We clean glass facades for property managers, and men on ropes are our biggest cost and risk. I want our own facade cleaning robot: it hangs on ropes from the roof and scrubs, rinses and wipes the glass as it goes. It has to clean a strip at least 0.7 m wide, climb at 12 m a minute or better, and get past ledges standing up to 250 mm out from the glass. Allow 150 m of rope travel. Riggers set two roof anchors so that the ropes lean up to 30 degrees from plumb; sometimes there's only one anchor. If the power fails or any one rope lets go, it must not fall.

Power comes from below through a blue 16 A, 230 V IEC 60309 plug; rate the machine at 2 kW. Water and ready-mixed solution arrive in 12 mm tube at up to 10 bar, and a third tube sucks the dirty water away. The crew moves these supplies so that never more than 50 m hangs from the robot, 29 kg in all. It works outdoors and wet, so IP54. Keep the robot itself under 60 kg, and within 1.5 m by 1.5 m on plan, so a small crew can get it into a goods lift and a van.

We'd build about 50 a year. I'd like parts and labour at about 18,000 euros each, without a pile of tooling to pay off first. We have a normal machine and fabrication shop with a paint line, and the usual suppliers nearby for castings, mouldings, extrusions, rubber, gears, heat treatment, printing and electronics.

---

**What the ropes and the glass ask for**

I allow 45 kg for the robot and add 29 kg of hoses and cable: 74 × 9.81 = 726 N. A ground weight keeps 250 N in each rope's tail, which steadies the body, so the ropes carry 1,226 N together. That is 613 N a rope when plumb and 708 N when both lean 30°; I design for 1,300 N, with everything on one rope. Washing needs about 33 N against the pane: 15 N on the blade, 10 N on brush and lip, the rest on guide wheels.

**1. The robot climbs; the rope stays put.** Drums on board lose. With 60 mm between flanges and an 80 mm core, 150 m of 4 mm rope builds up to about 240 mm, and the torque triples with the radius. Roof winches need power and heavy kit on every roof. So two climbers pull on standing 4 mm HMPE ropes (10 kN), and paying them unequally moves the robot sideways.

**2. Grip that survives a slack tail.** Each rope passes three times between an 80 mm sheave with 36° V grooves and a 48 mm idler.
- At a friction of 0.1 the groove gives 0.1 / sin 18° = 0.32. Ahead of a sprung pinch roller lie 566° of wrap, so the grip multiplies by e^(0.32 × 9.9), about 24.
- The roller presses with 300 N and holds 97 N itself. Together that is 2.3 kN, against 1.3 kN.
- Torque under one anchor: (1,300 − 250) × 0.040 = 42 N m. The gear motor gives 28 N m; a 26:52 spur stage makes 56, about 50 after losses.
- Six strands at 1,300 N pull a sheave with at most 7.8 kN, about 4 kN for each 6005 bearing. The shaft sees 270 N m, or 125 MPa at 28 mm before the keyway, so it is 42CrMo4.

**3. A fall needs two failures.** Spring brakes close when power fails, and the crew then lowers the ropes from the roof, with a braked lowering device at each anchor. A third, 11 mm rope runs from a lug on the side plate to a roof fall arrester. Where there is only one anchor, the arrester needs a fixing of its own, to be settled with the riggers, or that anchor's failure alone drops the robot. Inductive switches see a striker plate on each rope and end the climb.

**4. Air presses the head on the glass.** Suction feet would have to let go at every ledge. Two guarded 12-inch propellers push continuously and cancel each other's torque. I estimate 17 to 19 N each between the grilles, 34 N at the low end. The grille slots are 7.5 mm wide. An 8 mm spider carries each motor, so the grille is only a guard.

**5. A parallelogram steps over ledges.** A single hinged arm would tip the head as far as it swings; a slide would put long rails in dirty water. Four 480 mm links keep the head upright and draw it back 480 × (1 − cos 65°) = 277 mm. Links of 400 mm would have to swing 68° for the 250 mm asked.
- A ball screw lifts the upper links. The motor's 0.32 N m, a 36:16 belt and a 4 mm lead give about 960 N at 85% efficiency.
- Level, the screw's lever is 123 mm: 118 N m. At 65° it is 40 mm: 38 N m.
- Head, water and arm count as about 13 kg at the wrist: 61 N m level and 26 N m at 65°. When the body hangs 7° nose-down, that becomes 61 × cos 58° = 32 N m. A 5 mm lead would lift only 31 N m there.

**6. A head that finds the pane.** It swivels ±10° and pitches −7° to +6°, so it lies flat although the body hangs a little askew. The pitch pins stand between brush and squeegee pivot in height, so the thrust reaches both. Two springs of 105 N at 23 mm balance the dry head's 4.8 N m.
- A 125 mm nylon roller with 784 mm of bristles scrubs. Four wheels hold it 4.5 mm into the pane, and eccentrics set them back as it wears.
- Six 0.3 l/min nozzles spray 1.8 l/min at 3 bar. The hood's gutter is sucked empty.
- A 990 mm squeegee swings over to wipe.

**7. Cost and mass choose the metalwork.** At 50 a year, a mould of, say, 8,000 euros adds 160 euros to each robot in the first year. So nothing is moulded for us. The structure is aluminium: flat plate and bent sheet wherever possible, bars and profiles for the rest.

**Making it**
- Cabinet, hood, belly and covers: 5052 sheet, laser-cut, bent and powder coated. Every bend has a 2 mm inner radius; the cabinet's end plates are welded in.
- Decks, side plates, links and cheeks: 6061 plate, laser-cut; seats, threads and pockets are machined afterwards. Parts that must line up are reamed together.
- Sheaves, idlers, pulleys and pins: turned. Gears: C45, hobbed and hardened.
- Valve boxes, exhaust louvres, sensor housings and caps: sintered PA12, which takes bosses and slats without tooling.
- Blade and lips: extruded EPDM, cut to length.

**Bought**
- Servo gear motors with brakes and absolute encoders, ball screw, propellers and their motors, brush, bearings and polymer bushes.
- Drives, 48 V supply, safety relay, vision computer and range cameras.
- Polished alumina eyelets wherever a rope slides; the top ones let it lean 30°.
- Two braked lowering devices with line and a fall arrester, for the roof.

**Power, hoses and cables**
- At most 38 A runs at once: propellers 20, climbers 10, arm 3, head 3.5, converter 1.5. That is 1.82 kW at 48 V.
- A fan moves 40 m³/h through filters. At 250 W of losses that is about 19 K, less what the walls lose.
- Hoses and mains lead hang in grips from the skids, so no coupling carries the hanging length. The head's cables and suction tube are tied to the lower links; its two feed tubes hang in slack loops.
- The stop button drops the 48 V contactor, opens the drives' safe-torque-off inputs and releases the brakes to close.

**Assembly and service**
1. Screw the arm's root plates under the lower deck and build both climbers on it; add the upper deck, motors, gears and base deck.
2. Pin the links and screw drive to the root plates, then add the wrist.
3. Reeve the ropes while the climbers are open. Add side plates, cover, belly, valve boxes, skids, regulator and fans.
4. Build the head and fasten it to the swivel.
5. Weld and coat the cabinet, screw it to the frame, fit the electrics and hang the door.
6. Fit sensor stalks, cables and hoses; clamp the strikers on the ropes.

A new rope is sewn to the old one's end and driven through. The cabinet comes off with its electrics in place.

**Check against the brief**
- Strip of 0.7 m: met, 784 mm of bristles.
- 12 m a minute: met; 60 rpm × π × 0.08 m = 15 m a minute.
- Ledges of 250 mm: missed when the body hangs 7° nose-down, else to be tested. The arm draws the head back 277 mm, 272 at the bristles, but that clears the ledge only while the head stays square to the glass and the body hangs still. At 7° nose-down it draws back only 480 × (cos 7° − cos 58°) = 222 mm, so before release the tilt must be measured with the arm drawn back, and the links made longer and the arm drive stronger, which takes depth on plan.
- 150 m of travel: met by the climbers, which pass any length. Ropes of 150 m would fall short: each must be longer by the 0.52 m left at the top, what lies in the climbers and the tail.
- Ropes 30° from plumb: met by the guides, whose mouths flare to 38°; the limit switches and wear are to be tested.
- One anchor: torque met, 42 of 50 N m. Grip is 1.3 of 2.3 kN at a friction of 0.1, to be tested with a wet rope.
- Power or rope failure: brakes and third rope are drawn, lowering devices and fall arrester not yet. Each motor's brake must hold 42 / (2 × 25) = 0.84 N m, a rating still to be specified; the arrest is to be tested, and the devices are to be load-tested.
- 16 A plug and 2 kW: the 48 V load is 1.82 kW, so the supply must be at least 91% efficient; the mains draw with supply losses is to be measured, and the climb slowed toward 12 m a minute if it is over.
- Water, solution and waste: met for the 12 mm connections, and each feed has a regulator to 3 bar for the 10 bar supply. At 50 m up, the ground must give 3 + 4.9 = 7.9 bar plus hose losses. How much dirty water is caught is to be tested.
- IP54: to be tested.
- Under 60 kg: 45 kg estimated, to be weighed.
- 1.5 m by 1.5 m: met as drawn, to be checked with longer links; 1.215 m across the guards and about 1.40 m deep with the arm level and the head turned to its stop. Links of (250 + 4.5) / (cos 7° − cos 58°) = 550 mm would make it about 1.47 m but only just touch past the ledge. About 580 mm is the most that fits, and clears it by 580 × (cos 7° − cos 58°) − 254.5 = 14 mm, so the measured tilt decides.
- 18,000 euros: not costed; parts, labour and the extrusion dies for squeegee rail, spray rail, blade and lips must be quoted before release. Bought drives, laser-cut plate and no moulds serve it.

Weak spots, all still open:
- Thrust has almost no margin: 34 N against 33 N. It must be measured between the grilles, and larger, slower propellers in wider guards fitted if it falls short.
- The arm has 6 N m in hand at 65° when the body hangs 7° nose-down: 32 of 38 N m. Links of 550 mm would ask 37 N m and links of 580 mm 39 N m, so longer links need a stronger drive still.
- The body may hang up to 7° off upright, by estimate, while the pitch gives only 6° one way. The brackets' foot screws, which end it there, need flatter heads to allow 7°. Longer links tip it further nose-down, where the pitch ends at 7°, so the tilt must be measured with them too, arm out.
- The climb ends with about 0.52 m of rope left between guides and anchors, and the brush sits 0.2 m below the guides, so the top edge may need hand work. No one should go over the edge for that: the anchors must sit at least 0.52 + 0.2 = 0.72 m above the glass, and higher the wider they are set, as the climb must end where a rope leans 30°. They must also stand about 0.84 m out from the glass, where the ropes run when the arm is level, and further with longer links. A roof without such points needs davits, their load and footing worked out before the first job.
- After a power failure the robot waits for the crew on the roof. No hand can let down 613 N a rope, so each rope hangs from a braked lowering device at its anchor, rated for 1,300 N, with line for the whole drop. Both devices belong to the robot's kit, and each is to be load-tested at 1.5 times its rating, 1,950 N, before release. Their length adds to the 0.72 m that the anchors need above the glass. The arm stays out without power, so the crew must hold the head off ledges with the tag line on the skid, which is to be tried at full height first.

The model that follows has neither the longer links nor the stronger drive for them yet. It also leaves out the lowering devices and the fall arrester: its ropes end at the hooks that hang from them.

design.py (build123d, millimetres) builds the pieces and their assembly, and ends with product, the parts list, where each made piece names the folder of its shop programs. Its other words: bodies: what moves as one, the first standing still; joins: how the copies of a body hold; joints: a tree, each at 0 in the pose drawn; stops: copies that meet at the end of a range; loops: pins that close a linkage; couples: gears, screws, belts and cables; springs: their two ends; cables: drawn only; order: each copy with the way it comes from, and how far; show: about six seconds of the product at work; stands: false if it is held, hung or bolted down; mounted: what a wall, door or bench holds; yearly: how many are made in a year; spec: the ratings, loads, sizes and flows of such a product; drives: what moves each axis; tools: tool points with their payload; unit: two parts of one bought reducer or screw; tolerances: datums, sizes and fits that matter, by piece. Part 1 of 7:

FILE: design.py
"""Rope-suspended facade cleaning robot.

x points to the wall, y along it, z up. Sizes count from the middle of the cabinet's lower rear edge;
the head's sizes count along x from its swivel axis. The first copy of a pair is on the latch side (-y).
"""
import math
from functools import cache
from math import acos, asin, atan, atan2, cos, degrees, hypot, pi, radians, sin, tan

from build123d import *


SIDES = (-1, 1)
HANG = 850  # the cabinet's underside above the ground
ROPE = 4  # HMPE core in a polyester cover, 10 kN
# Rigging: a tension weight on the ground keeps each rope's tail at 250 N, which holds the body within 7 degrees of upright when the arm
# reaches out; the climbers grip without it. Up to 50 m of hoses and cord (29 kg) hang from the skids, so a rope bears 640 N, or 1300 N
# when the robot works under one anchor. A third rope runs to a fall arrester on the roof. If the mains fails, the crew lowers the ropes
# from the roof. The ropes stay in the climbers; a new one is sewn to the old one's end and driven through.
ROPE_LENGTH = 150_000
CORD_END = (-45, 232)  # the mains lead is one length, with no coupling in the air; its plug stays on the ground
HOOK_Z, HOOK_SPREAD = 1400, 280  # the ropes' upper ends, with little rope paid out; the near rope hangs plumb
# A steel striker plate hangs on each rope, below where the ropes come to lean 30 degrees, on a buffer that takes the stopping distance
STRIKER_DROP, STRIKER_D, STRIKER_T, STRIKER_HOLE, STRIKER_BUFFER, ROPE_CLAMP = 450, 70, 3, 10, (30, 50), (24, 25)
SAFETY_ROPE, SAFETY_HOOK = 11, (100, 470, HOOK_Z)  # EN 1891 type A; its upper end

# Threads (ISO 261) and clearance holes (ISO 273)
PITCH = {3: 0.5, 4: 0.7, 5: 0.8, 6: 1, 8: 1.25}
CLEAR = {3: 3.4, 4: 4.5, 5: 5.5, 6: 6.6, 8: 9}
TAP_DEPTH = {3: 8, 4: 11, 5: 14, 6: 16, 8: 15}
TAPPING = {2.9: (9.5, 5.5, 2.4), 4.2: (13, 8, 3.5)}  # ISO 7049: length, head and its height
CLINCH_HOLE, STANDOFF_HOLE = 5.4, {3: 4.2, 4: 7.1}
G14, G14_PITCH, G18, G18_PITCH = 13.16, 1.337, 9.73, 0.907  # ISO 228 G1/4 and G1/8
TRIPOD, TRIPOD_PITCH = 6.35, 1.27  # 1/4-20 UNC
SHEET, BEND_R = 1.5, 2
LEAD_IN, FLAT = 0.5, 0.5  # chamfer on seats, depth of the flat under a set screw
PLUG_PLAY = 0.4  # round a printed cap in an extruded profile
TIGHT, BEARING_FIT = 0.03, 0.015  # interference in aluminium: of a wiper's case, and of a ball bearing on its shoulder (N7)
DOWEL, DOWEL_L = 4, 12  # ISO 2338

# Cabinet
CAB, CAB_DEPTH, DOOR_FACE, DOOR_BEVEL, SEAM_GAP = 400, 183, 240, 27, 4
CAB_Y = CAB / 2
SEAM_X = -CAB_DEPTH - SEAM_GAP / 2
MOUTH, GASKET_T, GASKET_W = 364, 6, 12  # the door squeezes the gasket by a third
DRIP_W, DRIP_T, DOOR_SWING = 24, 2, 110  # a rubber strip roofs the door's top seam; the hinges stop the door
COWL_DEPTH, COWL_EAVE, COWL_TOP, COWL_RIDGE_Y = 90, 444, 472, 152
INTAKE, INTAKE_WALL, INTAKE_L, INTAKE_X = 40, 2, 60, -92
HINGE_Z, HINGE_OUT, HINGE_SCREW_X, HINGE_SCREW_Z = (90, 310), 4, 13.5, 14
LATCH_Z, LATCH_SCREWS, KEEPER_SCREW, LATCH_PIVOT = (105, 295), (16, 30), -11, (44, 8)
SOCKET_Y, SOCKET_Z, POWER_SOCKET_Z, COWL_SOCKET_Z = -182, [57 + 30 * k for k in range(7)], 280, (412, 434)
BRIGHT_SOCKET_Z = SOCKET_Z[1]
MOTOR_SOCKET_Z = SOCKET_Z[2:]
SMALL_SOCKETS = [(SOCKET_Y, SOCKET_Z[0]), (-22, 150), (0, 14)]  # valves; behind the frame, limit switch and brake resistor
ANTENNA_X, ANTENNA_Z = -22, 384
INLET_X, INLET_Y, INLET_TILT = -135, 163, 18
INLET_SCREWS = [(INLET_X + x, INLET_Y + y) for x in (-30, 34) for y in (-23, 23)]
CONDUIT_ENTRIES = [(-150, -50), (-150, 150)]
# Cooling: 40 m3/h come in through two filters behind the frame and leave through two in the cowl; 250 W of losses warm the cabinet by 15 K
COOLER_AT, COOLER, COOLER_PITCH, COOLER_H = (-45, 0), 80, 71.5, 25
LOUVRE, LOUVRE_T, LOUVRE_PITCH, MAT, MAT_T, MAT_HOLE, LOUVRE_AT = 108, 8, 98, 90, 6, 84, [(-72, 60), (72, 60)]
LOUVRE_SCREWS = [(y + a * LOUVRE_PITCH / 2, z + b * LOUVRE_PITCH / 2) for y, z in LOUVRE_AT for a in SIDES for b in SIDES]
VENT_D, VENT_WALL, VENT_H, FILTER_L, ROOF_LEAD, INLET_HOLE = COOLER, 2, 45, 20, (-30, -162), 30
EXHAUST, EXHAUST_HOLE, EXHAUST_MAT, EXHAUST_Y, EXHAUST_PITCH = (140, 72), (108, 56), (116, 64), 92, 128
SLATS, SLAT_PITCH, SLAT_DROP, SLAT_T = 5, 11, 14, 2  # at 45 degrees; each hangs over the next
EXHAUST_Z = CAB + EXHAUST_HOLE[1] / 2
EXHAUST_SCREWS = [(s * EXHAUST_Y + a * EXHAUST_PITCH / 2, EXHAUST_Z) for s in SIDES for a in SIDES]
COOLER_SCREWS = [(COOLER_AT[0] + a * COOLER_PITCH / 2, COOLER_AT[1] + b * COOLER_PITCH / 2) for a in SIDES for b in SIDES]
CABINET_SCREW_Y = (-148, 148)
STOP_AT, STOP_THREAD = (-70, 200), 22  # on the far wall
# Earth studs, each on a pad that is masked from the coat: for the incoming earth, for the straps, in the door, and in the mounting plate
EARTH_AT, PANEL_EARTH, EARTH_STUD_L, TAG_T = [(-160, 105), (-160, 70), (-205, 70)], (-148, 115), 12, 0.8

# Mounting plate and what stands on it, as (y, z)
PANEL_W, PANEL_Z0, PANEL_Z1, PANEL_T, PANEL_STANDOFF = 320, 20, 370, 4, 10
PANEL_X = -PANEL_STANDOFF - PANEL_T
PANEL_SCREWS = [(y, z) for y in (-150, 150) for z in (PANEL_Z0 + 10, PANEL_Z1 - 40)]
SUPPLY, SUPPLY_AT = (41, 295, 127), [(122, 195)]
SERVO_DRIVE, SERVO_DRIVE_AT = (34, 112, 76), [(76, 285), (36, 285), (-4, 285)]
SPEED_CONTROL, SPEED_CONTROL_AT = (30, 70, 18), [(-46, 306), (-80, 306)]
CONVERTER, CONVERTER_AT = (44, 74, 32), [(-120, 304)]
COMPUTER, COMPUTER_AT = (100, 84, 50), [(42, 160)]
ATTITUDE, ATTITUDE_AT = (36, 24, 20), [(-62, 238)]
CHOPPER, CHOPPER_AT = (56, 24, 20), [(-120, 232)]
PANEL_WINDOWS = [(-32, 84, 124, 196), (-122, -48, 130, 194), (-130, 86, 28, 42), (-130, 86, 86, 100), (108, 136, 60, 330)]  # for air and leads
MODULES = [(SUPPLY, SUPPLY_AT), (SERVO_DRIVE, SERVO_DRIVE_AT), (SPEED_CONTROL, SPEED_CONTROL_AT), (CONVERTER, CONVERTER_AT), (COMPUTER, COMPUTER_AT), (ATTITUDE, ATTITUDE_AT), (CHOPPER, CHOPPER_AT)]
EAR, EAR_T = 10, 2
MODULE_SCREWS = [(y, z + s * (size[1] + EAR) / 2) for size, places in MODULES for y, z in places for s in SIDES]
BOARD_L, BOARD_W, BOARD_T, BOARD_AT = 100, 80, 1.6, (-85, 162)
BOARD_HOLES = [(a * (BOARD_L / 2 - 5), b * (BOARD_W / 2 - 5)) for a in SIDES for b in SIDES]
BOARD_PLUGS = {"power": (42, 14), "CAN": (20, 32), "valves": (0, -32), "fan": (-24, -32), "relay": (-42, -12), "flow": (-42, 12)}
BOARD_SCREWS = [(BOARD_AT[0] + u, BOARD_AT[1] + v) for u, v in BOARD_HOLES]
RAIL_AT, RAIL_L = (-22, 64), 236  # 35 x 7.5 top-hat rail, IEC 60715
RAIL_SCREWS = [(RAIL_AT[0] + s * (RAIL_L / 2 - 8), RAIL_AT[1]) for s in SIDES]
BREAKER_Y, CONTACTOR_Y, FUSES_Y, RELAY_Y, SWITCH_Y, TERMINALS_Y = 72, 34, -1, -29.5, -58, -105
RAIL_UNIT = {BREAKER_Y: (36, 72), CONTACTOR_Y: (36, 66), FUSES_Y: (30, 56), RELAY_Y: (22.5, 100), SWITCH_Y: (30, 78), TERMINALS_Y: (60, 42)}  # width and depth

# Frame: two side plates and three decks
FRAME_DEPTH, FRAME_Y, SIDE_T, FRAME_TOP = 185, 155, 4, 390
DECK_T, BASE_Z, LOWER_Z, UPPER_Z = 10, -25, 202, 346  # the decks' undersides
DECK_SCREW_X, DECK_WEB, DECK_LEAD = (25, 160), 2, (68, 0)
SIDE_Y = FRAME_Y + SIDE_T
SIDE_SCREWS = [(x, z + DECK_T / 2) for z in (LOWER_Z, UPPER_Z, BASE_Z) for x in DECK_SCREW_X]
CABINET_SCREWS = [(y, z + DECK_T / 2) for y in CABINET_SCREW_Y for z in (LOWER_Z, UPPER_Z)]
COVER_SCREW_Y, COVER_NOTCH = (-140, 140), (76, 38)
NIP_GUARD_Y, NIP_GUARD_T, NIP_FOOT, NIP_SCREWS = 48.5, 2, (16, 36, 4), [(156, s * 11) for s in SIDES]
COVER_SCREWS = [(FRAME_DEPTH + SHEET, y, z + DECK_T / 2) for y in COVER_SCREW_Y for z in (LOWER_Z, UPPER_Z)]
CABLE_WINDOW, CABLE_WINDOW_R = (100, 165, 10, 185), 15
SAFETY_X, SAFETY_W, SAFETY_T, SAFETY_Z, SAFETY_BOLT_Z, SAFETY_SHACKLE = DECK_SCREW_X[1], 36, 8, 408, (318, 374), 8

# Rope climbers, as on the +y side
SHEAVE_AT, IDLER_AT, PINION_AT = (108, 100), (108, 28), (36, 70)
SHEAVE_D, IDLER_D, PULLEY_D = 80, 48, 40  # on the rope's centre line
GROOVES, GROOVE_PITCH, SHEAVE_L, IDLER_L, IDLER_BORE, RIM = 3, 7.5, 26, 48, 36, 3  # the rims stand RIM above the rope's centre line
# Three wraps of 190 to 206 degrees in V grooves: at a friction of 0.1 they hold 24 times what the pinch roller holds, 2 kN with a slack tail
VEE, VEE_DEPTH, GROOVE_R, GROOVE_FLANK = 36, 4, 2.15, 15
VEE_ROOT = ROPE / cos(radians(VEE / 2)) - 2 * VEE_DEPTH * tan(radians(VEE / 2))
SHEAVE_MID = (LOWER_Z + DECK_T + UPPER_Z + GROOVE_PITCH / 2) / 2
IDLER_MID = SHEAVE_MID - GROOVE_PITCH / 2
GROOVE_Z = [GROOVE_PITCH * (k - (GROOVES - 1) / 2) for k in range(GROOVES)]
TOP_GROOVE, LOW_GROOVE, EXIT_GROOVE = SHEAVE_MID + GROOVE_Z[-1], SHEAVE_MID + GROOVE_Z[0], IDLER_MID + GROOVE_Z[0]
SHAFT_D, SHOULDER_D, COLLAR_D, AXLE_SEAT, JOURNAL_FIT = 25, 28, 31, 3, 0.006  # k5; at 1300 N the strands pull a sheave with 6.6 kN
KEYS = {14: (5, 5, 3, 2.3), 25: (8, 7, 4, 3.3), 28: (8, 7, 4, 3.3)}  # DIN 6885 by shaft: width, height, depth in shaft and in hub
KEY, KEY_H, KEY_SHAFT, _ = KEYS[SHAFT_D]
B6005, B6200, B6001 = (25, 47, 12), (10, 30, 9), (12, 28, 8)  # ISO 15 ball bearings
HUB_FIT = {B6005: 0.05, B6200: 0.04}  # R7: idlers, pulleys and rollers turn under the load, and grip their C3 bearings when warm too
DECK_SEAT, DECK_SEAT_FIT, DECK_BORE, SHAFT_FLOAT = 8.5, 0.012, 41, 0.5  # H7: the standing outer rings slide, and the upper one floats
MODULE, GEAR_TEETH, PINION_TEETH, GEAR_W, BACKLASH = 2, 52, 26, 12, 0.15
GEAR_HUB, GEAR_L, END_WASHER_D, END_WASHER_T = 40, 20, 32, 4
GEAR_Z = UPPER_Z + DECK_T + 2
SHAFT_Z, TOP_BEARING_Z = LOWER_Z + DECK_T - DECK_SEAT, UPPER_Z + DECK_SEAT - SHAFT_FLOAT - B6005[2]
SHAFT_TOP, SLEEVE_L = GEAR_Z + GEAR_L - 0.5, TOP_BEARING_Z - SHEAVE_MID - SHEAVE_L / 2
SHAFT_KEYS = [(SHEAVE_MID, 25, SHOULDER_D), (GEAR_Z + 9.5, 18, SHAFT_D)]  # middle, length and shaft, DIN 6885
GEARBOX_PILOT, PILOT_SEAT, GEARBOX_PCD, GEARBOX_SHAFT = 40, 3, 52, 14
ENTRY_X, ENTRY_Y = SHEAVE_AT[0] + SHEAVE_D / 2, 20
EXIT_TURN, EXIT_REACH = 45, 46.5  # the tail leaves the idler's lowest groove, below every other strand
EXIT_WAY = Vector(cos(radians(EXIT_TURN)), sin(radians(EXIT_TURN)))
EXIT_LEFT = Vector(-EXIT_WAY.Y, EXIT_WAY.X)
EXIT_AT = Vector(IDLER_AT) - EXIT_LEFT * IDLER_D / 2 + EXIT_WAY * EXIT_REACH
TAIL_X, TAIL_Y, _ = EXIT_AT + EXIT_WAY * PULLEY_D / 2
ENTRY_PULLEY = (ENTRY_X, ENTRY_Y + PULLEY_D / 2, TOP_GROOVE + PULLEY_D / 2)
EXIT_PULLEY = (EXIT_AT.X, EXIT_AT.Y, EXIT_GROOVE - PULLEY_D / 2)
PULLEY_PIN, PULLEY_ROOM, PULLEY_LIP, PULLEY_BORE, BLOCK_W, BLOCK_H = 10, 10, 1.5, 24, 20, 56
BLOCK_X, BLOCK_SCREW_X, BLOCK_AXLE = (-12, 28), (-2, 18), UPPER_Z - ENTRY_PULLEY[2]
BLOCK_OFF = (PULLEY_ROOM + BLOCK_W) / 2
# Keepers stand 1 mm off every rim, so a slack rope cannot leave its groove
KEEPER_GAP, KEEPER_D, KEEPER_L, KEEPER_TURNS, KEEPER_PIN_L, KEEPER_PIN_TURN = 1, 8, 90, (5, 55, 105, 180), 24, 30
SHEAVE_KEEPER_R, IDLER_KEEPER_R, PULLEY_KEEPER_R = (d / 2 + RIM + KEEPER_GAP + bar / 2 for d, bar in ((SHEAVE_D, KEEPER_D), (IDLER_D, KEEPER_D), (PULLEY_D, DOWEL)))
KEEPER_PIN_AT = (PULLEY_KEEPER_R * cos(radians(KEEPER_PIN_TURN)), BLOCK_AXLE + PULLEY_KEEPER_R * sin(radians(KEEPER_PIN_TURN)))
# The pinch roller presses the last wrap into its groove with 300 N; the lever's sizes count from its pivot
PINCH_D, PINCH_HUB, PINCH_TURN, PINCH_PIVOT, PINCH_T, PINCH_SHOULDER, SHIM = 43, 35, 155, (76, 145), 15, 16, 0.5
PINCH_AT = Vector(SHEAVE_AT) + Vector(cos(radians(PINCH_TURN)), sin(radians(PINCH_TURN))) * (SHEAVE_D + ROPE + PINCH_D) / 2
PINCH_LEVER = [(9, -6), (9, 8), (-6, 8), (-32, -10), (-45, -29), (-68, -29), (-68, -40), (-39, -40), (-16, -24)]
PINCH_Z = LOW_GROOVE - (PULLEY_ROOM + PINCH_T) / 2
PINCH_SEAT = PINCH_Z - PINCH_T / 2 - SHIM
PINCH_SPRING_AT, PINCH_SPRING = (-60, -29), {"wire": 2, "outer": 13, "active_coils": 9, "free_length": 45, "fitted_length": 33}
PINCH_PIN, PINCH_PIN_L, PINCH_PIN_IN, PINCH_SCREW_X, PINCH_RANGE = 8, 35, 8, (38, 66), (-5.3, 4.7)
PINCH_BLOCK_X, PINCH_BLOCK_TOP = (5, 27, 85), 271
GUIDE_D, GUIDE_H, GUIDE_BORE, GUIDE_FLANGE, GUIDE_FLANGE_T, GUIDE_PCD = 20, 66, 10, 36, 5, 28
# Wherever a rope slides, it slides on polished alumina; it may leave a guide's eyelet at 30 degrees
EYELET_D, EYELET_L, EYELET_HEAD, EYELET_BORE, EYELET_MOUTH, EYELET_FLARE, GLUE_GAP = 16, 12, 4, 8, 17, 13, 0.1
FAIRLEAD_D, FAIRLEAD_BORE, FAIRLEAD_MOUTH, FAIRLEAD_HEAD = 12, 6, 9, 3
EYELET_SEAT, GUIDE_TOP = EYELET_L + 0.5, UPPER_Z + DECK_T + GUIDE_H + EYELET_HEAD
# An inductive switch behind each guide sees the rope's striker plate 12 above its face, with the rope leaning up to 30 degrees; the plate lands on the eyelet.
LIMIT_AT, LIMIT_D, LIMIT_L, LIMIT_FACE, CLIMB_SPARE = (ENTRY_X - 25, ENTRY_Y), 18, 50, GUIDE_TOP - 1, 75

# Underside: belly, valve boxes, skids
BELLY_X0, BELLY_Y, BELLY_Z, BELLY_T, BELLY_FLANGE_Y = 5, 113, -165, 2, 150
FOOT_SCREW_X, FOOT_Y, FOOT_W, FOOT_T = (15, 165), 135, 34, 6
FOOT_Z = BASE_Z - BELLY_T - FOOT_T
OUTLET_X, OUTLET_Y, OUTLET_SIZE, OUTLET_SCREW_Y = 150, 11, (50, 70, 40), 26
RESISTOR, RESISTOR_X = (60, 150, 30), 55  # on the belly's floor, which cools it
RESISTOR_SCREWS = [(RESISTOR_X, s * (RESISTOR[1] + EAR) / 2) for s in SIDES]
BOX_X, BOX_Z, BOX_L, BOX_H, BOX_OUT, BOX_WALL = 90, -125, 114, 70, 142, 2.5
BOX_SCREWS = [(a * (BOX_L / 2 - 6), b * (BOX_H / 2 - 6)) for a in SIDES for b in SIDES]
SPOUT_X, SPOUT_OUT, VALVE_SCREW_X, VALVE_PORT, LINE_REGULATOR_L = -33, 52, 12, 26, 45
TUBE_HOLE, LEAD_HOLE, BOX_INLET_X, BOX_INLET_OUT, BOX_LEAD = 13, 9, 46, 112, (64, -176)
COUPLER_X, COUPLER_L, COUPLER_D, COUPLER_OFF, COUPLER_TURN = 55, 50, 21, 23, 40
PIPE_D, PIPE_WALL, ELBOW, ELBOW_SOCKET, SPOUT_PIPE = 20, 2, 28, 12, 55
WATER_Y, WATER_Z, FILTER_X, REGULATOR_X, WATER_BODY = -235, -22, 162, 78, 40
WATER_FOOT_X, WATER_FOOT_Y = (60, 120), -195
SKID_D, SKID_WALL, SKID_X, SKID_Y, SKID_Z = 25, 1.5, 90, 220, -215
SKID_FLAT, SKID_TIP, SKID_RISE, SKID_BEND_R = {-1: 177.5, 1: 225}, {-1: 55, 1: 10}, 20, 100  # behind and ahead of SKID_X
HOSE_LUGS, HOSE_LUG_T, HOSE_LUG_H, HOSE_LUG_OUT, HOSE_SHACKLE = [(-80, -1), (205, -1), (-5, 1), (-80, 1)], 4, 16, 22, 5  # x and side; the last is for the mains lead
SNAP_L, SNAP_W, SNAP_NECK, SNAP_WIRE = 60, 30, 21, 6  # DIN 5299 C
STRUT_D, STRUT_WALL, STRUT_X, STRUT_START = 20, 2, 110, 6
STRUT_DRAIN_D, STRUT_DRAIN_AT = 5, (0, -STRUT_D / 2, 16)  # on the underside, just above the weld
STRUT_LEAN = degrees(atan2(SKID_Y - FOOT_Y, FOOT_Z - SKID_Z))
STRUT_L = hypot(SKID_Y - FOOT_Y, FOOT_Z - SKID_Z)

# Fans
FAN_X, FAN_Y, FAN_Z = 70, 440, 180
GUARD_R, GUARD_L, GUARD_OPEN, TIE_R, SPOKES = 167.5, 55, 155.5, 161.5, 8
GRILLE_T, GRILLE_HUB, GRILLE_PITCH, GRILLE_WEB, GRILLE_RINGS, SPOKE_W = 3, 26, 10, 2.5, 13, 4  # slots under 8, 20 from the blades: ISO 13857
SPIDER_T, SPIDER_W, SPIDER_HUB, SPIDER_EYE, SPIDER_TIES = 8, 8, 21, 6, (1, 3, 4, 5, 7)  # on the wall's side of the guard
GUARD_SLOT, GUARD_SLOT_TURN, GUARD_SLOT_Z, GUARD_HOLE = (14, 6), 7, (16, 39), 7
BRACKET_T, BRACKET_IN, BRACKET_H = 4, 185, 320
OUTRIGGER_Z, OUTRIGGER_W, OUTRIGGER_H, OUTRIGGER_END, OUTRIGGER_PITCH = 137, 20, 40, 300, 22
BRACKET_SCREW_Y = (268, 290)
OUTRIGGER_SCREW_Z = [FAN_Z + a * OUTRIGGER_Z + b * OUTRIGGER_PITCH / 2 for a in SIDES for b in SIDES]
FAN_MOTOR_H, FAN_MOTOR_PCD, PROP_D, PROP_HUB, PROP_SCREWS = 32, 25, 305, 8, 12
PROP_BLADES, PROP_PITCH = 3, 152  # 12 x 6 inch

# The clip that holds a fan motor's lead
P_CLIP_NYLON_D = 6  # diameter of the cable or bundle that it holds
P_CLIP_NYLON_W = 10  # width of the band
P_CLIP_NYLON_T = 1.2  # thickness of the band
P_CLIP_NYLON_BEND = 1  # inner radius of the upper leg's bend
P_CLIP_NYLON_HOLE = 4.4  # screw hole
P_CLIP_NYLON_HX = 11.0  # from the cable's axis to the screw
P_CLIP_NYLON_END = 16.0  # from the cable's axis to the legs' end

# Arm: a double parallelogram, drawn level
ROOT_X, ROOT_Z, LINK_L, LINK_GAP, LUG = 168, 43, 480, 135, 300
LINK_Y, LINK_T, LINK_H, LINK_EYE, TIE_AT = 29, 12, 15, 10, 450
ARM_RANGE = (-5, 65)
PIVOT_Z = (ROOT_Z, ROOT_Z + LINK_GAP)
WRIST_X = ROOT_X + LINK_L
PIN_D, BUSH_D, FORK_T = 8, 10, 10
FORK_IN = LINK_Y + LINK_T / 2 + 1.2
FORK_Y, FORK_OUT = FORK_IN + FORK_T / 2, FORK_IN + FORK_T
LINK_IN = LINK_Y - LINK_T / 2
ROOT_SCREW_X, ROOT_DOWEL_X = (128, 175), (140, 163)
BUFFER_D, BUFFER_L, BUFFER_SEAT, BUFFER_R, LINK_TIE_AT, UPPER_TIE_AT = 25, 13, 6, 100, (230, 330), (325, 405)  # they end the way up; the ball screw's buffer ends the way down
BUFFER_TURN = radians(ARM_RANGE[1] + 0.5) + asin((LINK_H + BUFFER_D) / 2 / BUFFER_R)
BUFFER_AT = (ROOT_X + BUFFER_R * cos(BUFFER_TURN), ROOT_Z + BUFFER_R * sin(BUFFER_TURN))

# Arm drive, along its own z from the lower root pin, motor at +x
DRIVE_L, DRIVE_SLOPE = hypot(LUG, LINK_GAP), degrees(atan2(LINK_GAP, LUG))
DRIVE_W, DRIVE_X0, DRIVE_X1, DRIVE_CENTRES = 43.6, -28, 75, 44
HOUSING_Z0, HOUSING_Z1, HOUSING_FLOOR, DRIVE_EYE = 13, 38, 4, 11
HEADPLATE_T, MOTOR_SEAT_T, BEARING_FLOOR = 22, 5, 3
DRIVE_SCREWS = [(x, y) for x in (DRIVE_X0 + 5, DRIVE_X1 - 5) for y in (-16, 16)]
ARM_MOTOR_PITCH, ARM_MOTOR_PILOT = 31, 22  # NEMA 17
ARM_TEETH, ARM_BELT_PITCH, ARM_BELT_W, ARM_BELT_Z, ARM_HUB_L, LOCK_NUT_T = (36, 16), 3, 9, 24, 6, 5  # the belt may carry 180 N; the motor's peak gives 84
SCREW_D, SCREW_LEAD, SCREW_L, NUT_Z, NUT_L = 12, 4, 170, 75, 35
SCREW_COLLAR_D, SCREW_COLLAR_L, END_BUFFER_L = 24, 4, 9.5
SCREW_Z = HOUSING_Z1 + BEARING_FLOOR + B6200[2]
GUIDE_TUBE_D, GUIDE_TUBE_BORE, GUIDE_TUBE_L, PUSH_D, PUSH_THREAD, PUSH_NOSE, TUBE_LOCK_Z, TUBE_LOCK_D, TUBE_LOCK_SEAT = 36, 28, 182, 25, 20, 12, 5, 5.5, 1
# A wiper closes the tube's mouth. The drive breathes and drains through two holes on its +x side, which is the underside at every angle of the arm
SCRAPER_D, SCRAPER_L, GUIDE_BUSH_FLANGE, WEEP, WEEP_Z, WEEP_X = 32, 5, 1.5, 3, 2.5, 62
SCRAPER_SEAT = SCRAPER_L + GUIDE_BUSH_FLANGE
ROD_EYE_L, ROD_EYE_W, LUG_PIN = 20, 16, 10
PUSH_L = DRIVE_L - ROD_EYE_L - NUT_Z - NUT_L

# Wrist and swivel
SWIVEL_X, SWIVEL_POSE, SWIVEL_STOP, SWIVEL_PIN = 700, -3.5, 10, 12
CHEEK_T, CHEEK_FRONT, CHEEK_TOP, CHEEK_STEP = 4, 757, 268, 257  # the conduit dips over the step
COUPLER_SCREWS, COUPLER_DOWELS = ([(669, z) for z in heights] for heights in ((70, 155), (90, 135)))
YOKE_T, YOKE_Z, YOKE_GAP = 5, 175, 70
YOKE_TOP = YOKE_Z + YOKE_T + YOKE_GAP
SWIVEL_BAR_W, SWIVEL_BAR_T, SWIVEL_BAR_DOWEL = 30, 12, 9
SWIVEL_BAR_Z = (YOKE_Z + YOKE_T + 1.4 + SWIVEL_BAR_T / 2, YOKE_TOP - 1 - SWIVEL_BAR_T / 2)
SPRING_BAR_X, SPRING_BAR_W, SPRING_BAR_T, SPRING_BAR_SCREW, SPRING_BAR_POST = 746, 22, 10, 6, 25
SWIVEL_DOWELS = [(SWIVEL_X + s * SWIVEL_BAR_DOWEL, z) for z in SWIVEL_BAR_Z for s in SIDES]
CHEEK_SCREWS = [(SWIVEL_X, z) for z in SWIVEL_BAR_Z] + [(SPRING_BAR_X + s * SPRING_BAR_SCREW, CHEEK_TOP - SPRING_BAR_T / 2) for s in SIDES]
TONGUE = FORK_OUT * cos(radians(SWIVEL_STOP)) - (CHEEK_FRONT - SWIVEL_X) * sin(radians(SWIVEL_STOP))  # its flanks stop on the cheeks
WING_X0, WING_X1, WING_Y, SPRING_POST = 68, 90, 185, (80, 175)
SPRING_Z, SPRING_D, SPRING_WIRE, SPRING_NECK = CHEEK_TOP + 8, 13, 2, 7
# The head pitches on two posts; springs carry its weight there, so it lies flat on the pane however the body hangs
# The pins stand high, between brush and blade, so that the propellers' 33 N press on both. The springs balance the dry head with its squeegee
# swung back (4.8 N m); swung out, its weight helps. On the wet down stroke the blade has 15 N, brush and lip 10, and all four wheels share the rest.
POST, POST_Y, POST_BACK, POST_KNEE, YOKE_FRONT, MAST_X, PITCH_AT, PITCH_RANGE = 20, 60, 82, (215, 245), 100, (102, 127), (117, 290), (-7, 6.1)
POST_TOP = PITCH_AT[1] + POST
CHANNEL, CHANNEL_T = 30, 3
CHANNEL_Z, CHANNEL_SCREW_Z = ([PITCH_AT[1] + z for z in pair] for pair in ((-43, 18), (12, -37)))  # the screws' heads end the pitch
CHANNEL_Y = POST_Y + (CHANNEL - POST) / 2 - CHANNEL_T - 1.1  # its inner leg runs on the bush's flange
PITCH_SPRING_Z, PITCH_SPRING = PITCH_AT[1] - 23, {"wire": 1.8, "outer": 13, "active_coils": 10, "free_length": 44, "fitted_length": 28}
STIFFENER_T, STIFFENER_Z = 5, (174, 309)

# Head
HOOD_X, HOOD_Z0, HOOD_Z1, HEAD_Y, END_T = 137, 133, 315, 455, 10
HOOD = [(250, HOOD_Z1), (HOOD_X, HOOD_Z1), (HOOD_X, HOOD_Z0), (165, HOOD_Z0), (188, 143), (268, 158)]
HOOD_SCREWS_TOP, HOOD_SCREWS_BACK = (160, 232), (160, 285)
BAND_W, BELT_COVER_Y, BELT_COVER_SCREWS = 17, (-437, -400), [(-407, 180), (-407, 235)]
BELT_COVER = [(HOOD_X, 165), (HOOD_X, 262), (HOOD_X - 12, 262)]
PANE_X, WHEEL_D, WHEEL_BORE, WHEEL_THROW, WHEEL_ROOM, WHEEL_Z = 283, 40, 15, 3, 10, (182, 320)
WHEEL_X, ECCENTRIC_HEAD, ECCENTRIC_HEAD_T, ECCENTRIC_FLATS, WHEEL_EAR = PANE_X - WHEEL_D / 2, 20, 3, 17, (253, 330)
SEAL_T, SEAL_W, SEAL_BITE, SEAL_TOP, BRUSH_LEAD = 3, 6, 0.8, 175, (-385, 175)
END_FRONT, END_WEB = 272, 3
END_SCREWS = [(205, 300), (228, 300), (162, 192), (195, 168)]
BULKHEAD_Y, BULKHEAD_T = 415, 3
BRUSH_AT, BRUSH_D, BRUSH_CORE, BRUSH_Y, STUB_IN, STUB_SEAT, STUB_CORE = (225, 228), 125, 44, 406, 30, 14, 16
BRUSH_CENTRES, BRUSH_TEETH, BRUSH_BELT_PITCH, BRUSH_BELT_W, BRUSH_BELT_Y = 88, (40, 20), 3, 9, -434
BRUSH_MOTOR_AT = (BRUSH_AT[0] - BRUSH_CENTRES * cos(radians(45)), BRUSH_AT[1] + BRUSH_CENTRES * sin(radians(45)))
BRUSH_MOTOR_PCD, BRUSH_MOTOR_PILOT, BRUSH_HUB_L, BELT_TRAVEL = 35, 25, 7.5, 2
BRUSH_BEARING_AT, BRUSH_FLOAT = HEAD_Y - END_T - 1 - BRUSH_Y, 0.5  # from the brush's end; the play at each end
BRUSH_SET_SCREW = BRUSH_BELT_W / 2 + 1.5 + BRUSH_HUB_L / 2  # from the belt's middle
STUB_FLAT_AT, STUB_FLAT_W = -BRUSH_BELT_Y - BRUSH_SET_SCREW - BRUSH_Y, 8
SPRAY, SPRAY_BORE, SPRAY_Y, SPRAY_Z, FEED_Y, FEED_L, PORT_DEPTH = 20, 8.8, 400, 149, 100, 32, 10
DRAIN_AT, DRAIN_BOSS, DRAIN_BOSS_L = (151, 0), 18, 10  # waste water is sucked from the hood's gutter
NOZZLE_Y = [135 * (k - 2.5) for k in range(6)]
SKIRT_T, ROLLER_X, ROLLER_D, ROLLER_Z0, ROLLER_Z1, ROLLER_JOURNAL = 3, 255, 14, 183, 283, 6
ROLLER_BLOCK, ROLLER_AXIS, ROLLER_SCREW_X, SKIRT_GRIP, ROLLER_SINK = (28, 14, 12), 8.5, 243, 2.5, 2.5  # the blocks squeeze the skirt by a sixth
ROLLER_BLOCK_Z = (ROLLER_Z0 - ROLLER_BLOCK[2] / 2, ROLLER_Z1 + ROLLER_BLOCK[2] / 2)
ROLLER_Y = HEAD_Y + SKIRT_GRIP + ROLLER_AXIS
LIP_REACH = 20
CASE_H, CASE_DEEP, CASE_WALL, CASE_L, CASE_Y, CASE_Z = 100, 40, 2.5, 280, -228, 253
CASE_SOCKET_Y, DRIVER_Y, DRIVER_PITCH, CASE_PLUG = (-345, -320, -295, -215), (-290, -150), 70, 12
BREATHER_Y = -120
CASE_SCREWS = [(HOOD_X, CASE_Y + s * 115, CASE_Z + 35) for s in SIDES]  # their nuts are reached from the open ends
CONDUIT_X, CONDUIT_Y, CONDUIT_Z, CONDUIT_END = 5, -208, 285, 10
TILT_AT, TILT_D, TILT_L, TILT_PITCH = (78, 150), 42, 72, 40
LINE_PLUG_AT, LINE_PLUG_L = (624, 60, 179), 44  # the inclinometer's cable parts at the wrist

# Squeegee, drawn swung back; sizes from its pivot
WIPER_AT, WIPER_ARM_Y, WIPER_ARM_T, WIPER_MOUNT_T, WIPER_MOUNT_SCREW, WIPER_SWING = (190, 338), 240, 10, 10, 13, 165
WIPER_WORK = 156  # there the blade stands 2 into the pane; the motor's torque presses it on with 15 N, and the rest of the swing follows wear
WIPER_X0, WIPER_X1, WIPER_Z0, WIPER_Z1, WIPER_Y, WIPER_WALL = -93, -41, -10, 2, 495, 1.6
WIPER_SCREW_X, BLADE_REACH, BLADE_T, RAIL_PLUG = (-69, -49), 13, 3, 10
WIPER_MOUNT_Y = WIPER_ARM_Y + (WIPER_ARM_T + WIPER_MOUNT_T) / 2 + 1.2
WIPER_MOTOR_PCD, WIPER_MOTOR_PILOT = 28, 14

# Sensor stalks: (x, z) of the foot, then each link's lean outward from upright.
STALK_BAR, STALK_L, KNUCKLE_L, KNUCKLE_W, KNUCKLE_T, STALK_OUT, STALK_SCREW = 8, 150, 63, 20, 10, 23, 13
STALKS = {-1: ((-59, 422), (29, 73, 12, 6)), 1: ((-150, 328), (90, 95, -10, 45))}
BALL_AT, BALL_NECK, SENSOR_DIP, BACKING_T = 50, 22, 17, 5
SENSOR_L, SENSOR_W, SENSOR_H, SENSOR_WALL, WINDOW_T = 130, 50, 45, 3, 3

UP, DOWN, WALL, AWAY, FAR, NEAR = (0, 0, 1), (0, 0, -1), (1, 0, 0), (-1, 0, 0), (0, 1, 0), (0, -1, 0)
BASED = (Align.CENTER, Align.CENTER, Align.MIN)
SUNK = (Align.CENTER, Align.CENTER, Align.MAX)
CUT = Mode.SUBTRACT


# ---------------------------------------------------------------- features that many pieces share

def on(point, way, across=None):
    """A place whose z points along way."""
    return Plane(origin=point, z_dir=way, x_dir=across).location


def block(x0, x1, y0, y1, z0, z1, mode=Mode.ADD):
    with Locations(((x0 + x1) / 2, (y0 + y1) / 2, (z0 + z1) / 2)):
        Box(abs(x1 - x0), abs(y1 - y0), abs(z1 - z0), mode=mode)


def boss(points, way, d, height):
    with Locations(*[on(p, way) for p in points]):
        Cylinder(d / 2, height, align=BASED)


def drill(points, face, d, depth):
    """Holes from points on a face that looks along face."""
    with Locations(*[on(p, face) for p in points]):
        Cylinder(d / 2, depth, align=SUNK, mode=CUT)


def seat(points, face, d, depth, through=False):
    """Reamed or bored holes with a lead-in; through: at both ends."""
    drill(points, face, d, depth)
    for start, way in [(0, 1), (-depth, -1)][:1 + through]:
        with Locations(*[on(Vector(p) + Vector(face) * start, Vector(face) * way) for p in points]):
            Cone(d / 2, d / 2 + LEAD_IN, LEAD_IN, align=SUNK, mode=CUT)


def tap(points, face, d, depth=None):
    """Blind threads, drilled three pitches deeper."""
    depth = depth or TAP_DEPTH[d]
    drill(points, face, d, depth)
    drill(points, face, round(d - PITCH[d], 1), depth + 3 * PITCH[d])


def ring_of(pcd, count, start=0, centre=(0, 0)):
    return [(centre[0] + pcd / 2 * cos(radians(start + 360 * k / count)), centre[1] + pcd / 2 * sin(radians(start + 360 * k / count))) for k in range(count)]


def both(points):
    """Points (x, y) and their mirror images in y."""
    return [(x, s * y) for s in SIDES for x, y in points]


def lifted(points, z):
    return [(x, y, z) for x, y in points]


def circles(points, d):
    with Locations(*points):
        Circle(d / 2, mode=CUT)


def window(x0, x1, y0, y1, r):
    with Locations(((x0 + x1) / 2, (y0 + y1) / 2)):
        RectangleRounded(abs(x1 - x0), abs(y1 - y0), r, mode=CUT)


def outline(points, r=0):
    """A face through points, its corners rounded."""
    face = Face(Wire.make_polygon(points))
    face = face if face.normal_at().Z > 0 else -face
    return face.fillet_2d(r, face.vertices()) if r else face


def inset(points, t):
    """An open line of points, moved t to its left."""
    ways = [(Vector(b) - Vector(a)).normalized() for a, b in zip(points, points[1:])]
    lefts = [Vector(-w.Y, w.X) for w in ways]
    pairs = zip(lefts[:1] + lefts, lefts + lefts[-1:])
    return [tuple(Vector(p) + (a + b) * (t / (1 + a.dot(b))))[:2] for p, (a, b) in zip(points, pairs)]


def folded(points, t=SHEET, r=BEND_R):
    """The section of a bent sheet: one face runs through points, the metal lies to their left."""
    inner = inset(points, t)
    face = outline(points + inner[::-1])
    for k in range(1, len(points) - 1):
        left = (Vector(points[k]) - Vector(points[k - 1])).cross(Vector(points[k + 1]) - Vector(points[k])).Z > 0
        for corner, radius in ((points[k], r + t * left), (inner[k], r + t * (not left))):
            face = face.fillet_2d(radius, [face.vertices().sort_by_distance(corner)[0]])
    return face


def spun(profile, mode=Mode.ADD, place=Location()):
    """Revolves (radius, z) points about z."""
    add(Solid.revolve(Plane.XZ * outline(profile), 360, Axis.Z).moved(place), mode=mode)


def hexagon(flats, z0, z1, mode=Mode.ADD):
    corners = ring_of(flats / cos(pi / 6), 6)
    extrude(Plane.XY.offset(z0) * outline(corners), z1 - z0, mode=mode)


def rope_grooves(d, heights):
    """Round at the bottom, their flanks opened for a rope that runs a little askew."""
    flank, top = radians(GROOVE_FLANK), d / 2 + RIM + 1
    r, z = d / 2 - GROOVE_R * sin(flank), GROOVE_R * cos(flank)
    mouth = z + (top - r) * tan(flank)
    sides = Wire.make_polygon([(r, z), (top, mouth), (top, -mouth), (r, -z)], close=False)
    section = Face(Wire([Edge.make_three_point_arc((r, -z), (d / 2 - GROOVE_R, 0), (r, z)), *sides.edges()]))
    with Locations(*[(0, 0, height) for height in heights]):
        add(Solid.revolve(Plane.XZ * section, 360, Axis.Z), mode=CUT)


def vee_grooves(d, heights):
    root, top = d / 2 - VEE_DEPTH, d / 2 + RIM + 1
    mouth = VEE_ROOT / 2 + (top - root) * tan(radians(VEE / 2))
    for z in heights:
        spun([(root, z - VEE_ROOT / 2), (top, z - mouth), (top, z + mouth), (root, z + VEE_ROOT / 2)], CUT)


def flare(bore, mouth, z_bore, z_mouth):
    """A bell mouth that a rope runs over: an arc that leaves the bore without an edge."""
    a, b = (bore / 2, z_bore), (mouth / 2, z_mouth)
    arc = Edge.make_tangent_arc(a, (0, z_mouth - z_bore), b)
    section = Face(Wire([arc, *Wire.make_polygon([b, (0, z_mouth), (0, z_bore), a], close=False).edges()]))
    add(Solid.revolve(Plane.XZ * section, 360, Axis.Z), mode=CUT)


def keyway(bore, z0, z1):
    """DIN 6885 hub keyway."""
    width, _, _, depth = KEYS[bore]
    block(0, bore / 2 + depth, -width / 2, width / 2, z0, z1, CUT)


def toothed(teeth):
    """An involute spur wheel, 20 degrees, with a tooth on +x."""
    pitch_r, angle = MODULE * teeth / 2, radians(20)
    base_r, tip_r, root_r = pitch_r * cos(angle), pitch_r + MODULE, pitch_r - 1.25 * MODULE
    start_r = max(base_r + 0.1, pitch_r - 0.9 * MODULE)

    def half(r):
        roll = acos(base_r / r)
        return (pi * MODULE / 2 - BACKLASH) / (2 * pitch_r) + tan(angle) - angle - tan(roll) + roll

    edges, step = [], 2 * pi / teeth
    foot = half(start_r) + 0.28 * MODULE / root_r
    for k in range(teeth):
        def spot(r, a):
            return r * cos(k * step + a), r * sin(k * step + a)
        for s in SIDES:
            edges.append(Edge.make_three_point_arc(*[spot(r, s * half(r)) for r in (start_r, pitch_r, tip_r)]))
            edges.append(Edge.make_three_point_arc(spot(start_r, s * half(start_r)), spot(root_r + 0.1 * MODULE, s * (half(start_r) + 0.09 * MODULE / root_r)), spot(root_r, s * foot)))
        edges.append(Edge.make_three_point_arc(*[spot(tip_r, s * half(tip_r)) for s in (-1, 0, 1)]))
        edges.append(Edge.make_three_point_arc(*[spot(root_r, a) for a in (foot, step / 2, step - foot)]))
    face = Face(Wire(edges))
    return face if face.normal_at().Z > 0 else -face


# ---------------------------------------------------------------- cabinet

DOOR = [(-CAB_DEPTH - SEAM_GAP, CAB_Y), (DOOR_BEVEL - DOOR_FACE, CAB_Y), (-DOOR_FACE, CAB_Y - DOOR_BEVEL)]
DOOR += [(x, -y) for x, y in DOOR[::-1]]
COWL = [(CAB_Y, CAB), (CAB_Y, COWL_EAVE), (COWL_RIDGE_Y, COWL_TOP)]
COWL += [(-y, z) for y, z in COWL[::-1]]
HINGE_SCREW_HEIGHTS = [z + s * HINGE_SCREW_Z for z in HINGE_Z for s in SIDES]


def stalk_screws(side):
    (x, z), _ = STALKS[side]
    return [(x, side * CAB_Y, z + s * STALK_SCREW) for s in SIDES]


def capping(points):
    """The plate that closes the end of a bent section."""
    face = outline(points)
    return face.fillet_2d(BEND_R + SHEET, [face.vertices().sort_by_distance(p)[0] for p in points[1:-1]])


SHELL = [(-CAB_DEPTH, -CAB_Y), (0, -CAB_Y), (0, CAB_Y), (-CAB_DEPTH, CAB_Y)]


def make_cabinet_shell():
    with BuildPart() as shell:
        extrude(Plane.XY.offset(SHEET) * folded(SHELL), CAB - 2 * SHEET)
        drill([(0, y, z) for y, z in [*SMALL_SOCKETS, (SOCKET_Y, BRIGHT_SOCKET_Z)]], WALL, 13.2, SHEET)
        drill([(0, SOCKET_Y, z) for z in (*MOTOR_SOCKET_Z, POWER_SOCKET_Z)], WALL, 17.2, SHEET)
        with BuildSketch(Plane.YZ), Locations(*LOUVRE_AT):
            RectangleRounded(MAT_HOLE, MAT_HOLE, 4)
        extrude(amount=-SHEET, mode=CUT)
        drill([(0, y, z) for y, z in LOUVRE_SCREWS], WALL, CLINCH_HOLE, SHEET)
        drill([(0, y, z) for y, z in CABINET_SCREWS], WALL, CLEAR[5], SHEET)
        drill([(0, y, z) for y, z in PANEL_SCREWS], WALL, STANDOFF_HOLE[4], SHEET)
        drill([(SEAM_X + x, -CAB_Y, z) for x in LATCH_SCREWS for z in LATCH_Z], NEAR, CLINCH_HOLE, SHEET)
        drill([(ANTENNA_X, -CAB_Y, ANTENNA_Z)], NEAR, 8.2, SHEET)
        drill([(SEAM_X + HINGE_SCREW_X, CAB_Y, z) for z in HINGE_SCREW_HEIGHTS], FAR, CLINCH_HOLE, SHEET)
        drill(stalk_screws(1), FAR, CLEAR[4], SHEET)
        drill([(STOP_AT[0], CAB_Y, STOP_AT[1])], FAR, STOP_THREAD + 0.3, SHEET)
    return shell.part


def make_cabinet_roof():
    with BuildPart() as roof:
        with BuildSketch():
            add(capping(SHELL))
            circles([COOLER_AT], VENT_D - 2 * VENT_WALL)  # warm air leaves under the cowl
            circles(COOLER_SCREWS, CLINCH_HOLE)
            circles(CONDUIT_ENTRIES, 20.2)
            circles([ROOF_LEAD], LEAD_HOLE)
        extrude(amount=SHEET)
    return roof.part


def make_vent_collar():  # keeps water that gets under the cowl out of the cabinet
    return sleeve(VENT_D - 2 * VENT_WALL, VENT_D, VENT_H)


def make_cabinet_floor():
    with BuildPart() as floor:
        with BuildSketch():
            add(capping(SHELL))
            with Locations((INTAKE_X, INTAKE / 2 - CAB_Y)), GridLocations(11.5, 0, 3, 1):  # the bars stop the filter
                RectangleRounded(9.5, 33, 1, mode=CUT)
            circles([(INLET_X, INLET_Y)], INLET_HOLE)
            circles(INLET_SCREWS, CLEAR[4])
            circles(EARTH_AT[:2], 4)
        extrude(amount=SHEET)
    return floor.part


def make_mouth_frame():  # one in the cabinet carries the gasket, one in the door presses on it
    with BuildPart() as frame:
        with BuildSketch(Plane.YZ):
            Rectangle(CAB - 2 * SHEET, CAB - 2 * SHEET)
            RectangleRounded(MOUTH, MOUTH, 10, mode=CUT)
        extrude(amount=SHEET)
    return frame.part


def make_door_gasket():
    with BuildPart() as gasket:
        with BuildSketch(Plane.YZ):
            RectangleRounded(CAB, CAB, 1)
            RectangleRounded(CAB - 2 * GASKET_W, CAB - 2 * GASKET_W, 4, mode=CUT)
        extrude(amount=-GASKET_T)
    return gasket.part


def make_drip_strip():
    with BuildPart() as strip:
        with BuildSketch():
            RectangleRounded(DRIP_W, CAB - 4, 2)
        extrude(amount=DRIP_T)
    return strip.part


def make_door_skin():
    with BuildPart() as door:
        extrude(Plane.XY.offset(SHEET) * folded(DOOR), CAB - 2 * SHEET)
        drill([(SEAM_X + KEEPER_SCREW, -CAB_Y, z) for z in LATCH_Z], NEAR, CLINCH_HOLE, SHEET)
        drill([(SEAM_X - HINGE_SCREW_X, CAB_Y, z) for z in HINGE_SCREW_HEIGHTS], FAR, CLINCH_HOLE, SHEET)
    return door.part


def make_door_top():
    with BuildPart() as cap:
        extrude(capping(DOOR), SHEET)
    return cap.part


def make_door_bottom():
    with BuildPart() as cap:
        add(make_door_top())
        drill([(*EARTH_AT[2], 0)], DOWN, 4, SHEET)
    return cap.part


def make_cowl():
    with BuildPart() as cowl:
        extrude(Plane.YZ.offset(-SHEET) * folded(COWL), 2 * SHEET - COWL_DEPTH)
        drill(stalk_screws(-1), NEAR, CLINCH_HOLE, SHEET)
    return cowl.part


def make_cowl_front():
    with BuildPart() as front:
        extrude(Plane.YZ * capping(COWL), SHEET)
    return front.part

def make_cowl_back():
    with BuildPart() as back:
        with BuildSketch(Plane.YZ):
            add(capping(COWL))
            for y in (-EXHAUST_Y, EXHAUST_Y):  # outlets to both sides of the collar, open down to the roof so that it drains
                window(y - EXHAUST_HOLE[0] / 2, y + EXHAUST_HOLE[0] / 2, CAB - 10, CAB + EXHAUST_HOLE[1], 4)
            circles(EXHAUST_SCREWS, CLINCH_HOLE)
            circles([(SOCKET_Y, z) for z in COWL_SOCKET_Z], 8)
        extrude(amount=SHEET)
    return back.part


def make_exhaust_louvre():
    """On the wall at z = 0, with y up. The mat lies in its pocket, and the slats shed water outward."""
    (wide, high), out = EXHAUST_HOLE, MAT_T + SLAT_DROP
    tops = [high / 2 + SLAT_T - k * SLAT_PITCH for k in range(SLATS)]
    foot = tops[-1] - SLAT_T - SLAT_DROP
    with BuildPart() as louvre:
        with BuildSketch():
            RectangleRounded(*EXHAUST, 4)
            Rectangle(wide, high, mode=CUT)
            circles([(s * EXHAUST_PITCH / 2, 0) for s in SIDES], CLEAR[4])
        extrude(amount=LOUVRE_T)
        Box(*EXHAUST_MAT, MAT_T, align=BASED, mode=CUT)
        with BuildSketch(Plane.YZ):
            add([outline([(y, MAT_T), (y - SLAT_DROP, out), (y - SLAT_DROP - SLAT_T, out), (y - SLAT_T, MAT_T)]) for y in tops])
        extrude(amount=wide / 2, both=True)
        with BuildSketch(*[Plane.YZ.offset(s * (wide + SLAT_T) / 2) for s in SIDES]):
            add(outline([(tops[0], MAT_T), (tops[0] - SLAT_DROP, out), (foot, out), (foot, MAT_T)]))
        extrude(amount=SLAT_T / 2, both=True)
    return louvre.part


def make_air_intake():
    with BuildPart() as duct:
        with BuildSketch():
            Rectangle(INTAKE, INTAKE)
            Rectangle(INTAKE - 2 * INTAKE_WALL, INTAKE - 2 * INTAKE_WALL, mode=CUT)
        extrude(amount=-INTAKE_L)
    return duct.part


def make_mounting_plate():
    with BuildPart() as plate:
        with BuildSketch(Plane.YZ):
            with Locations((0, (PANEL_Z0 + PANEL_Z1) / 2)):
                RectangleRounded(PANEL_W, PANEL_Z1 - PANEL_Z0, 5)
            circles(PANEL_SCREWS, CLEAR[4] + 0.5)
            circles([*MODULE_SCREWS, *RAIL_SCREWS, PANEL_EARTH], 4)
            for sides in PANEL_WINDOWS:
                window(*sides, 5)
            circles(BOARD_SCREWS, STANDOFF_HOLE[3])
            circles(CABINET_SCREWS, 10)  # the cabinet comes off the frame with its electrics in place
        extrude(amount=PANEL_T)
    return plate.part


def make_control_board():
    with BuildPart() as board:
        with BuildSketch():
            Rectangle(BOARD_L, BOARD_W)
            circles(BOARD_HOLES, 3.2)
        extrude(amount=BOARD_T)
    return board.part


# ---------------------------------------------------------------- frame

def make_side_plate():
    with BuildPart() as plate:
        with BuildSketch(Plane.XZ):
            add(outline([(0, BASE_Z - BELLY_T), (FRAME_DEPTH, BASE_Z - BELLY_T), (FRAME_DEPTH, FRAME_TOP), (0, FRAME_TOP)], 3))
            window(*CABLE_WINDOW, CABLE_WINDOW_R)
            circles(SIDE_SCREWS, CLEAR[5])
            circles([(FAN_X + OUTRIGGER_W / 2, z) for z in OUTRIGGER_SCREW_Z], CLEAR[6])
            circles([(SAFETY_X, z) for z in SAFETY_BOLT_Z], CLEAR[8])
        extrude(amount=SIDE_T / 2, both=True)
    return plate.part


def make_safety_lug():  # brings a fall's load into the plane of the side plate
    low = SAFETY_BOLT_Z[0]
    with BuildPart() as lug:
        with BuildSketch(Plane.XZ):
            SlotCenterPoint((0, (low + SAFETY_Z) / 2), (0, low), SAFETY_W)
            circles([(0, z) for z in (*SAFETY_BOLT_Z, SAFETY_Z)], CLEAR[8])
            circles([(0, UPPER_Z + DECK_T / 2)], 10)  # a deck screw's head
        extrude(amount=SAFETY_T / 2, both=True)
    return lug.part


def deck_edge_threads(climbers):
    for s in SIDES:
        tap([(x, s * FRAME_Y, DECK_T / 2) for x in DECK_SCREW_X], (0, s, 0), 5)
    if climbers:
        tap([(0, y, DECK_T / 2) for y in CABINET_SCREW_Y], AWAY, 5)
        tap([(FRAME_DEPTH, y, DECK_T / 2) for y in COVER_SCREW_Y], WALL, 4)


DECK = [(0, -FRAME_Y), (FRAME_DEPTH, -FRAME_Y), (FRAME_DEPTH, FRAME_Y), (0, FRAME_Y)]
DECK_NOTCH_X = ROOT_X - 2
ROOT_SCREWS = both([(x, FORK_Y) for x in ROOT_SCREW_X])
GEARBOX_SCREWS = both(ring_of(GEARBOX_PCD, 4, 45, PINION_AT))
GUIDE_SCREWS = both(ring_of(GUIDE_PCD, 3, 60, (ENTRY_X, ENTRY_Y)))
ROOT_DOWELS = both([(x, FORK_Y) for x in ROOT_DOWEL_X])
KEEPERS = both([ring_of(2 * SHEAVE_KEEPER_R, 1, turn, SHEAVE_AT)[0] for turn in KEEPER_TURNS]) + [(IDLER_AT[0] + s * math.sqrt(IDLER_KEEPER_R ** 2 - IDLER_AT[1] ** 2), 0) for s in SIDES]
ENTRY_SCREWS = both([(ENTRY_X + BLOCK_OFF, ENTRY_PULLEY[1] - x) for x in BLOCK_SCREW_X])
EXIT_SCREWS = both([tuple(EXIT_AT + EXIT_LEFT * BLOCK_OFF + EXIT_WAY * x)[:2] for x in BLOCK_SCREW_X])
PINCH_SCREWS = both([(x, PINCH_PIVOT[1]) for x in PINCH_SCREW_X])
SUNK_SCREWS, LOWER_DECK_SCREWS = GEARBOX_SCREWS + ENTRY_SCREWS + KEEPERS, both([IDLER_AT]) + EXIT_SCREWS + PINCH_SCREWS


def make_upper_deck():
    with BuildPart() as deck:
        with BuildSketch():
            add(outline(DECK, 1))
            window(14, 76, -24, 24, 8)
            for s in SIDES:
                window(12, 70, s * 112, s * 134, 8)
                window(150, 174, s * 58, s * 92, 8)
            circles(both([SHEAVE_AT]), DECK_BORE)
            circles(both([PINION_AT]), 25)
            circles(both([(ENTRY_X, ENTRY_Y)]), 12)
            circles(GUIDE_SCREWS, 4)
            circles(both([IDLER_AT]) + SUNK_SCREWS, CLEAR[5])
        extrude(amount=DECK_T)
        seat(lifted(both([SHEAVE_AT]), 0), DOWN, B6005[1] + DECK_SEAT_FIT, DECK_SEAT)
        seat(lifted(both([PINION_AT]), 0), DOWN, GEARBOX_PILOT, PILOT_SEAT)
        seat(lifted(both([IDLER_AT]), 0), DOWN, SHAFT_D, AXLE_SEAT)
        drill(lifted(SUNK_SCREWS, DECK_T), UP, 10, 5)
        deck_edge_threads(climbers=True)
    return deck.part


def make_lower_deck():
    """It is the climbers' floor: its pockets are blind, so that no finger reaches the ropes from below."""
    pockets = [(14, 72, 112, 131), (14, 72, -131, -112), (140, 173, 86, 128), (140, 173, -128, -86), (30, 88, -22, 22)]
    with BuildPart() as deck:
        with BuildSketch():
            add(outline(DECK, 1))
            for s in SIDES:
                window(-10, PINION_AT[0] + 34, s * (PINION_AT[1] - 34), s * (PINION_AT[1] + 34), 5)  # the motors hang through
            window(DECK_NOTCH_X, FRAME_DEPTH + 10, -FORK_IN, FORK_IN, 1)  # the upper links swing up into it
            circles(both([SHEAVE_AT]), DECK_BORE)
            circles([*both([(TAIL_X, TAIL_Y)]), DECK_LEAD], 12)
            circles(LOWER_DECK_SCREWS + ROOT_SCREWS, CLEAR[5])
            circles(NIP_SCREWS, 4)
        extrude(amount=DECK_T)
        with BuildSketch():
            add([outline([(x0, y0), (x1, y0), (x1, y1), (x0, y1)], 8) for x0, x1, y0, y1 in pockets])
        extrude(amount=DECK_T - DECK_WEB, mode=CUT)
        seat(lifted(both([SHEAVE_AT]), DECK_T), UP, B6005[1] + DECK_SEAT_FIT, DECK_SEAT)
        seat(lifted(both([IDLER_AT]), DECK_T), UP, SHOULDER_D, AXLE_SEAT)
        seat(lifted(ROOT_DOWELS, DECK_T), UP, DOWEL, DECK_T)
        deck_edge_threads(climbers=True)
    return deck.part


def make_base_deck():
    with BuildPart() as deck:
        with BuildSketch():
            add(outline(DECK, 1))
            window(14, 112, -122, 122, 12)
            for s in SIDES:
                window(124, 173, s * 74, s * 122, 10)
            window(124, 173, -28, 28, 10)
            circles(ROOT_SCREWS, CLEAR[5])
            circles(both([(x, FOOT_Y - 3) for x in FOOT_SCREW_X]), 6)
        extrude(amount=DECK_T)
        seat(lifted(both([(TAIL_X, TAIL_Y)]), DECK_T), UP, FAIRLEAD_D, DECK_T)
        deck_edge_threads(climbers=False)
    return deck.part


GEAR_COVER = [(FRAME_DEPTH + SHEET, LOWER_Z), (FRAME_DEPTH + SHEET, FRAME_TOP), (1, FRAME_TOP), (1, UPPER_Z + DECK_T)]
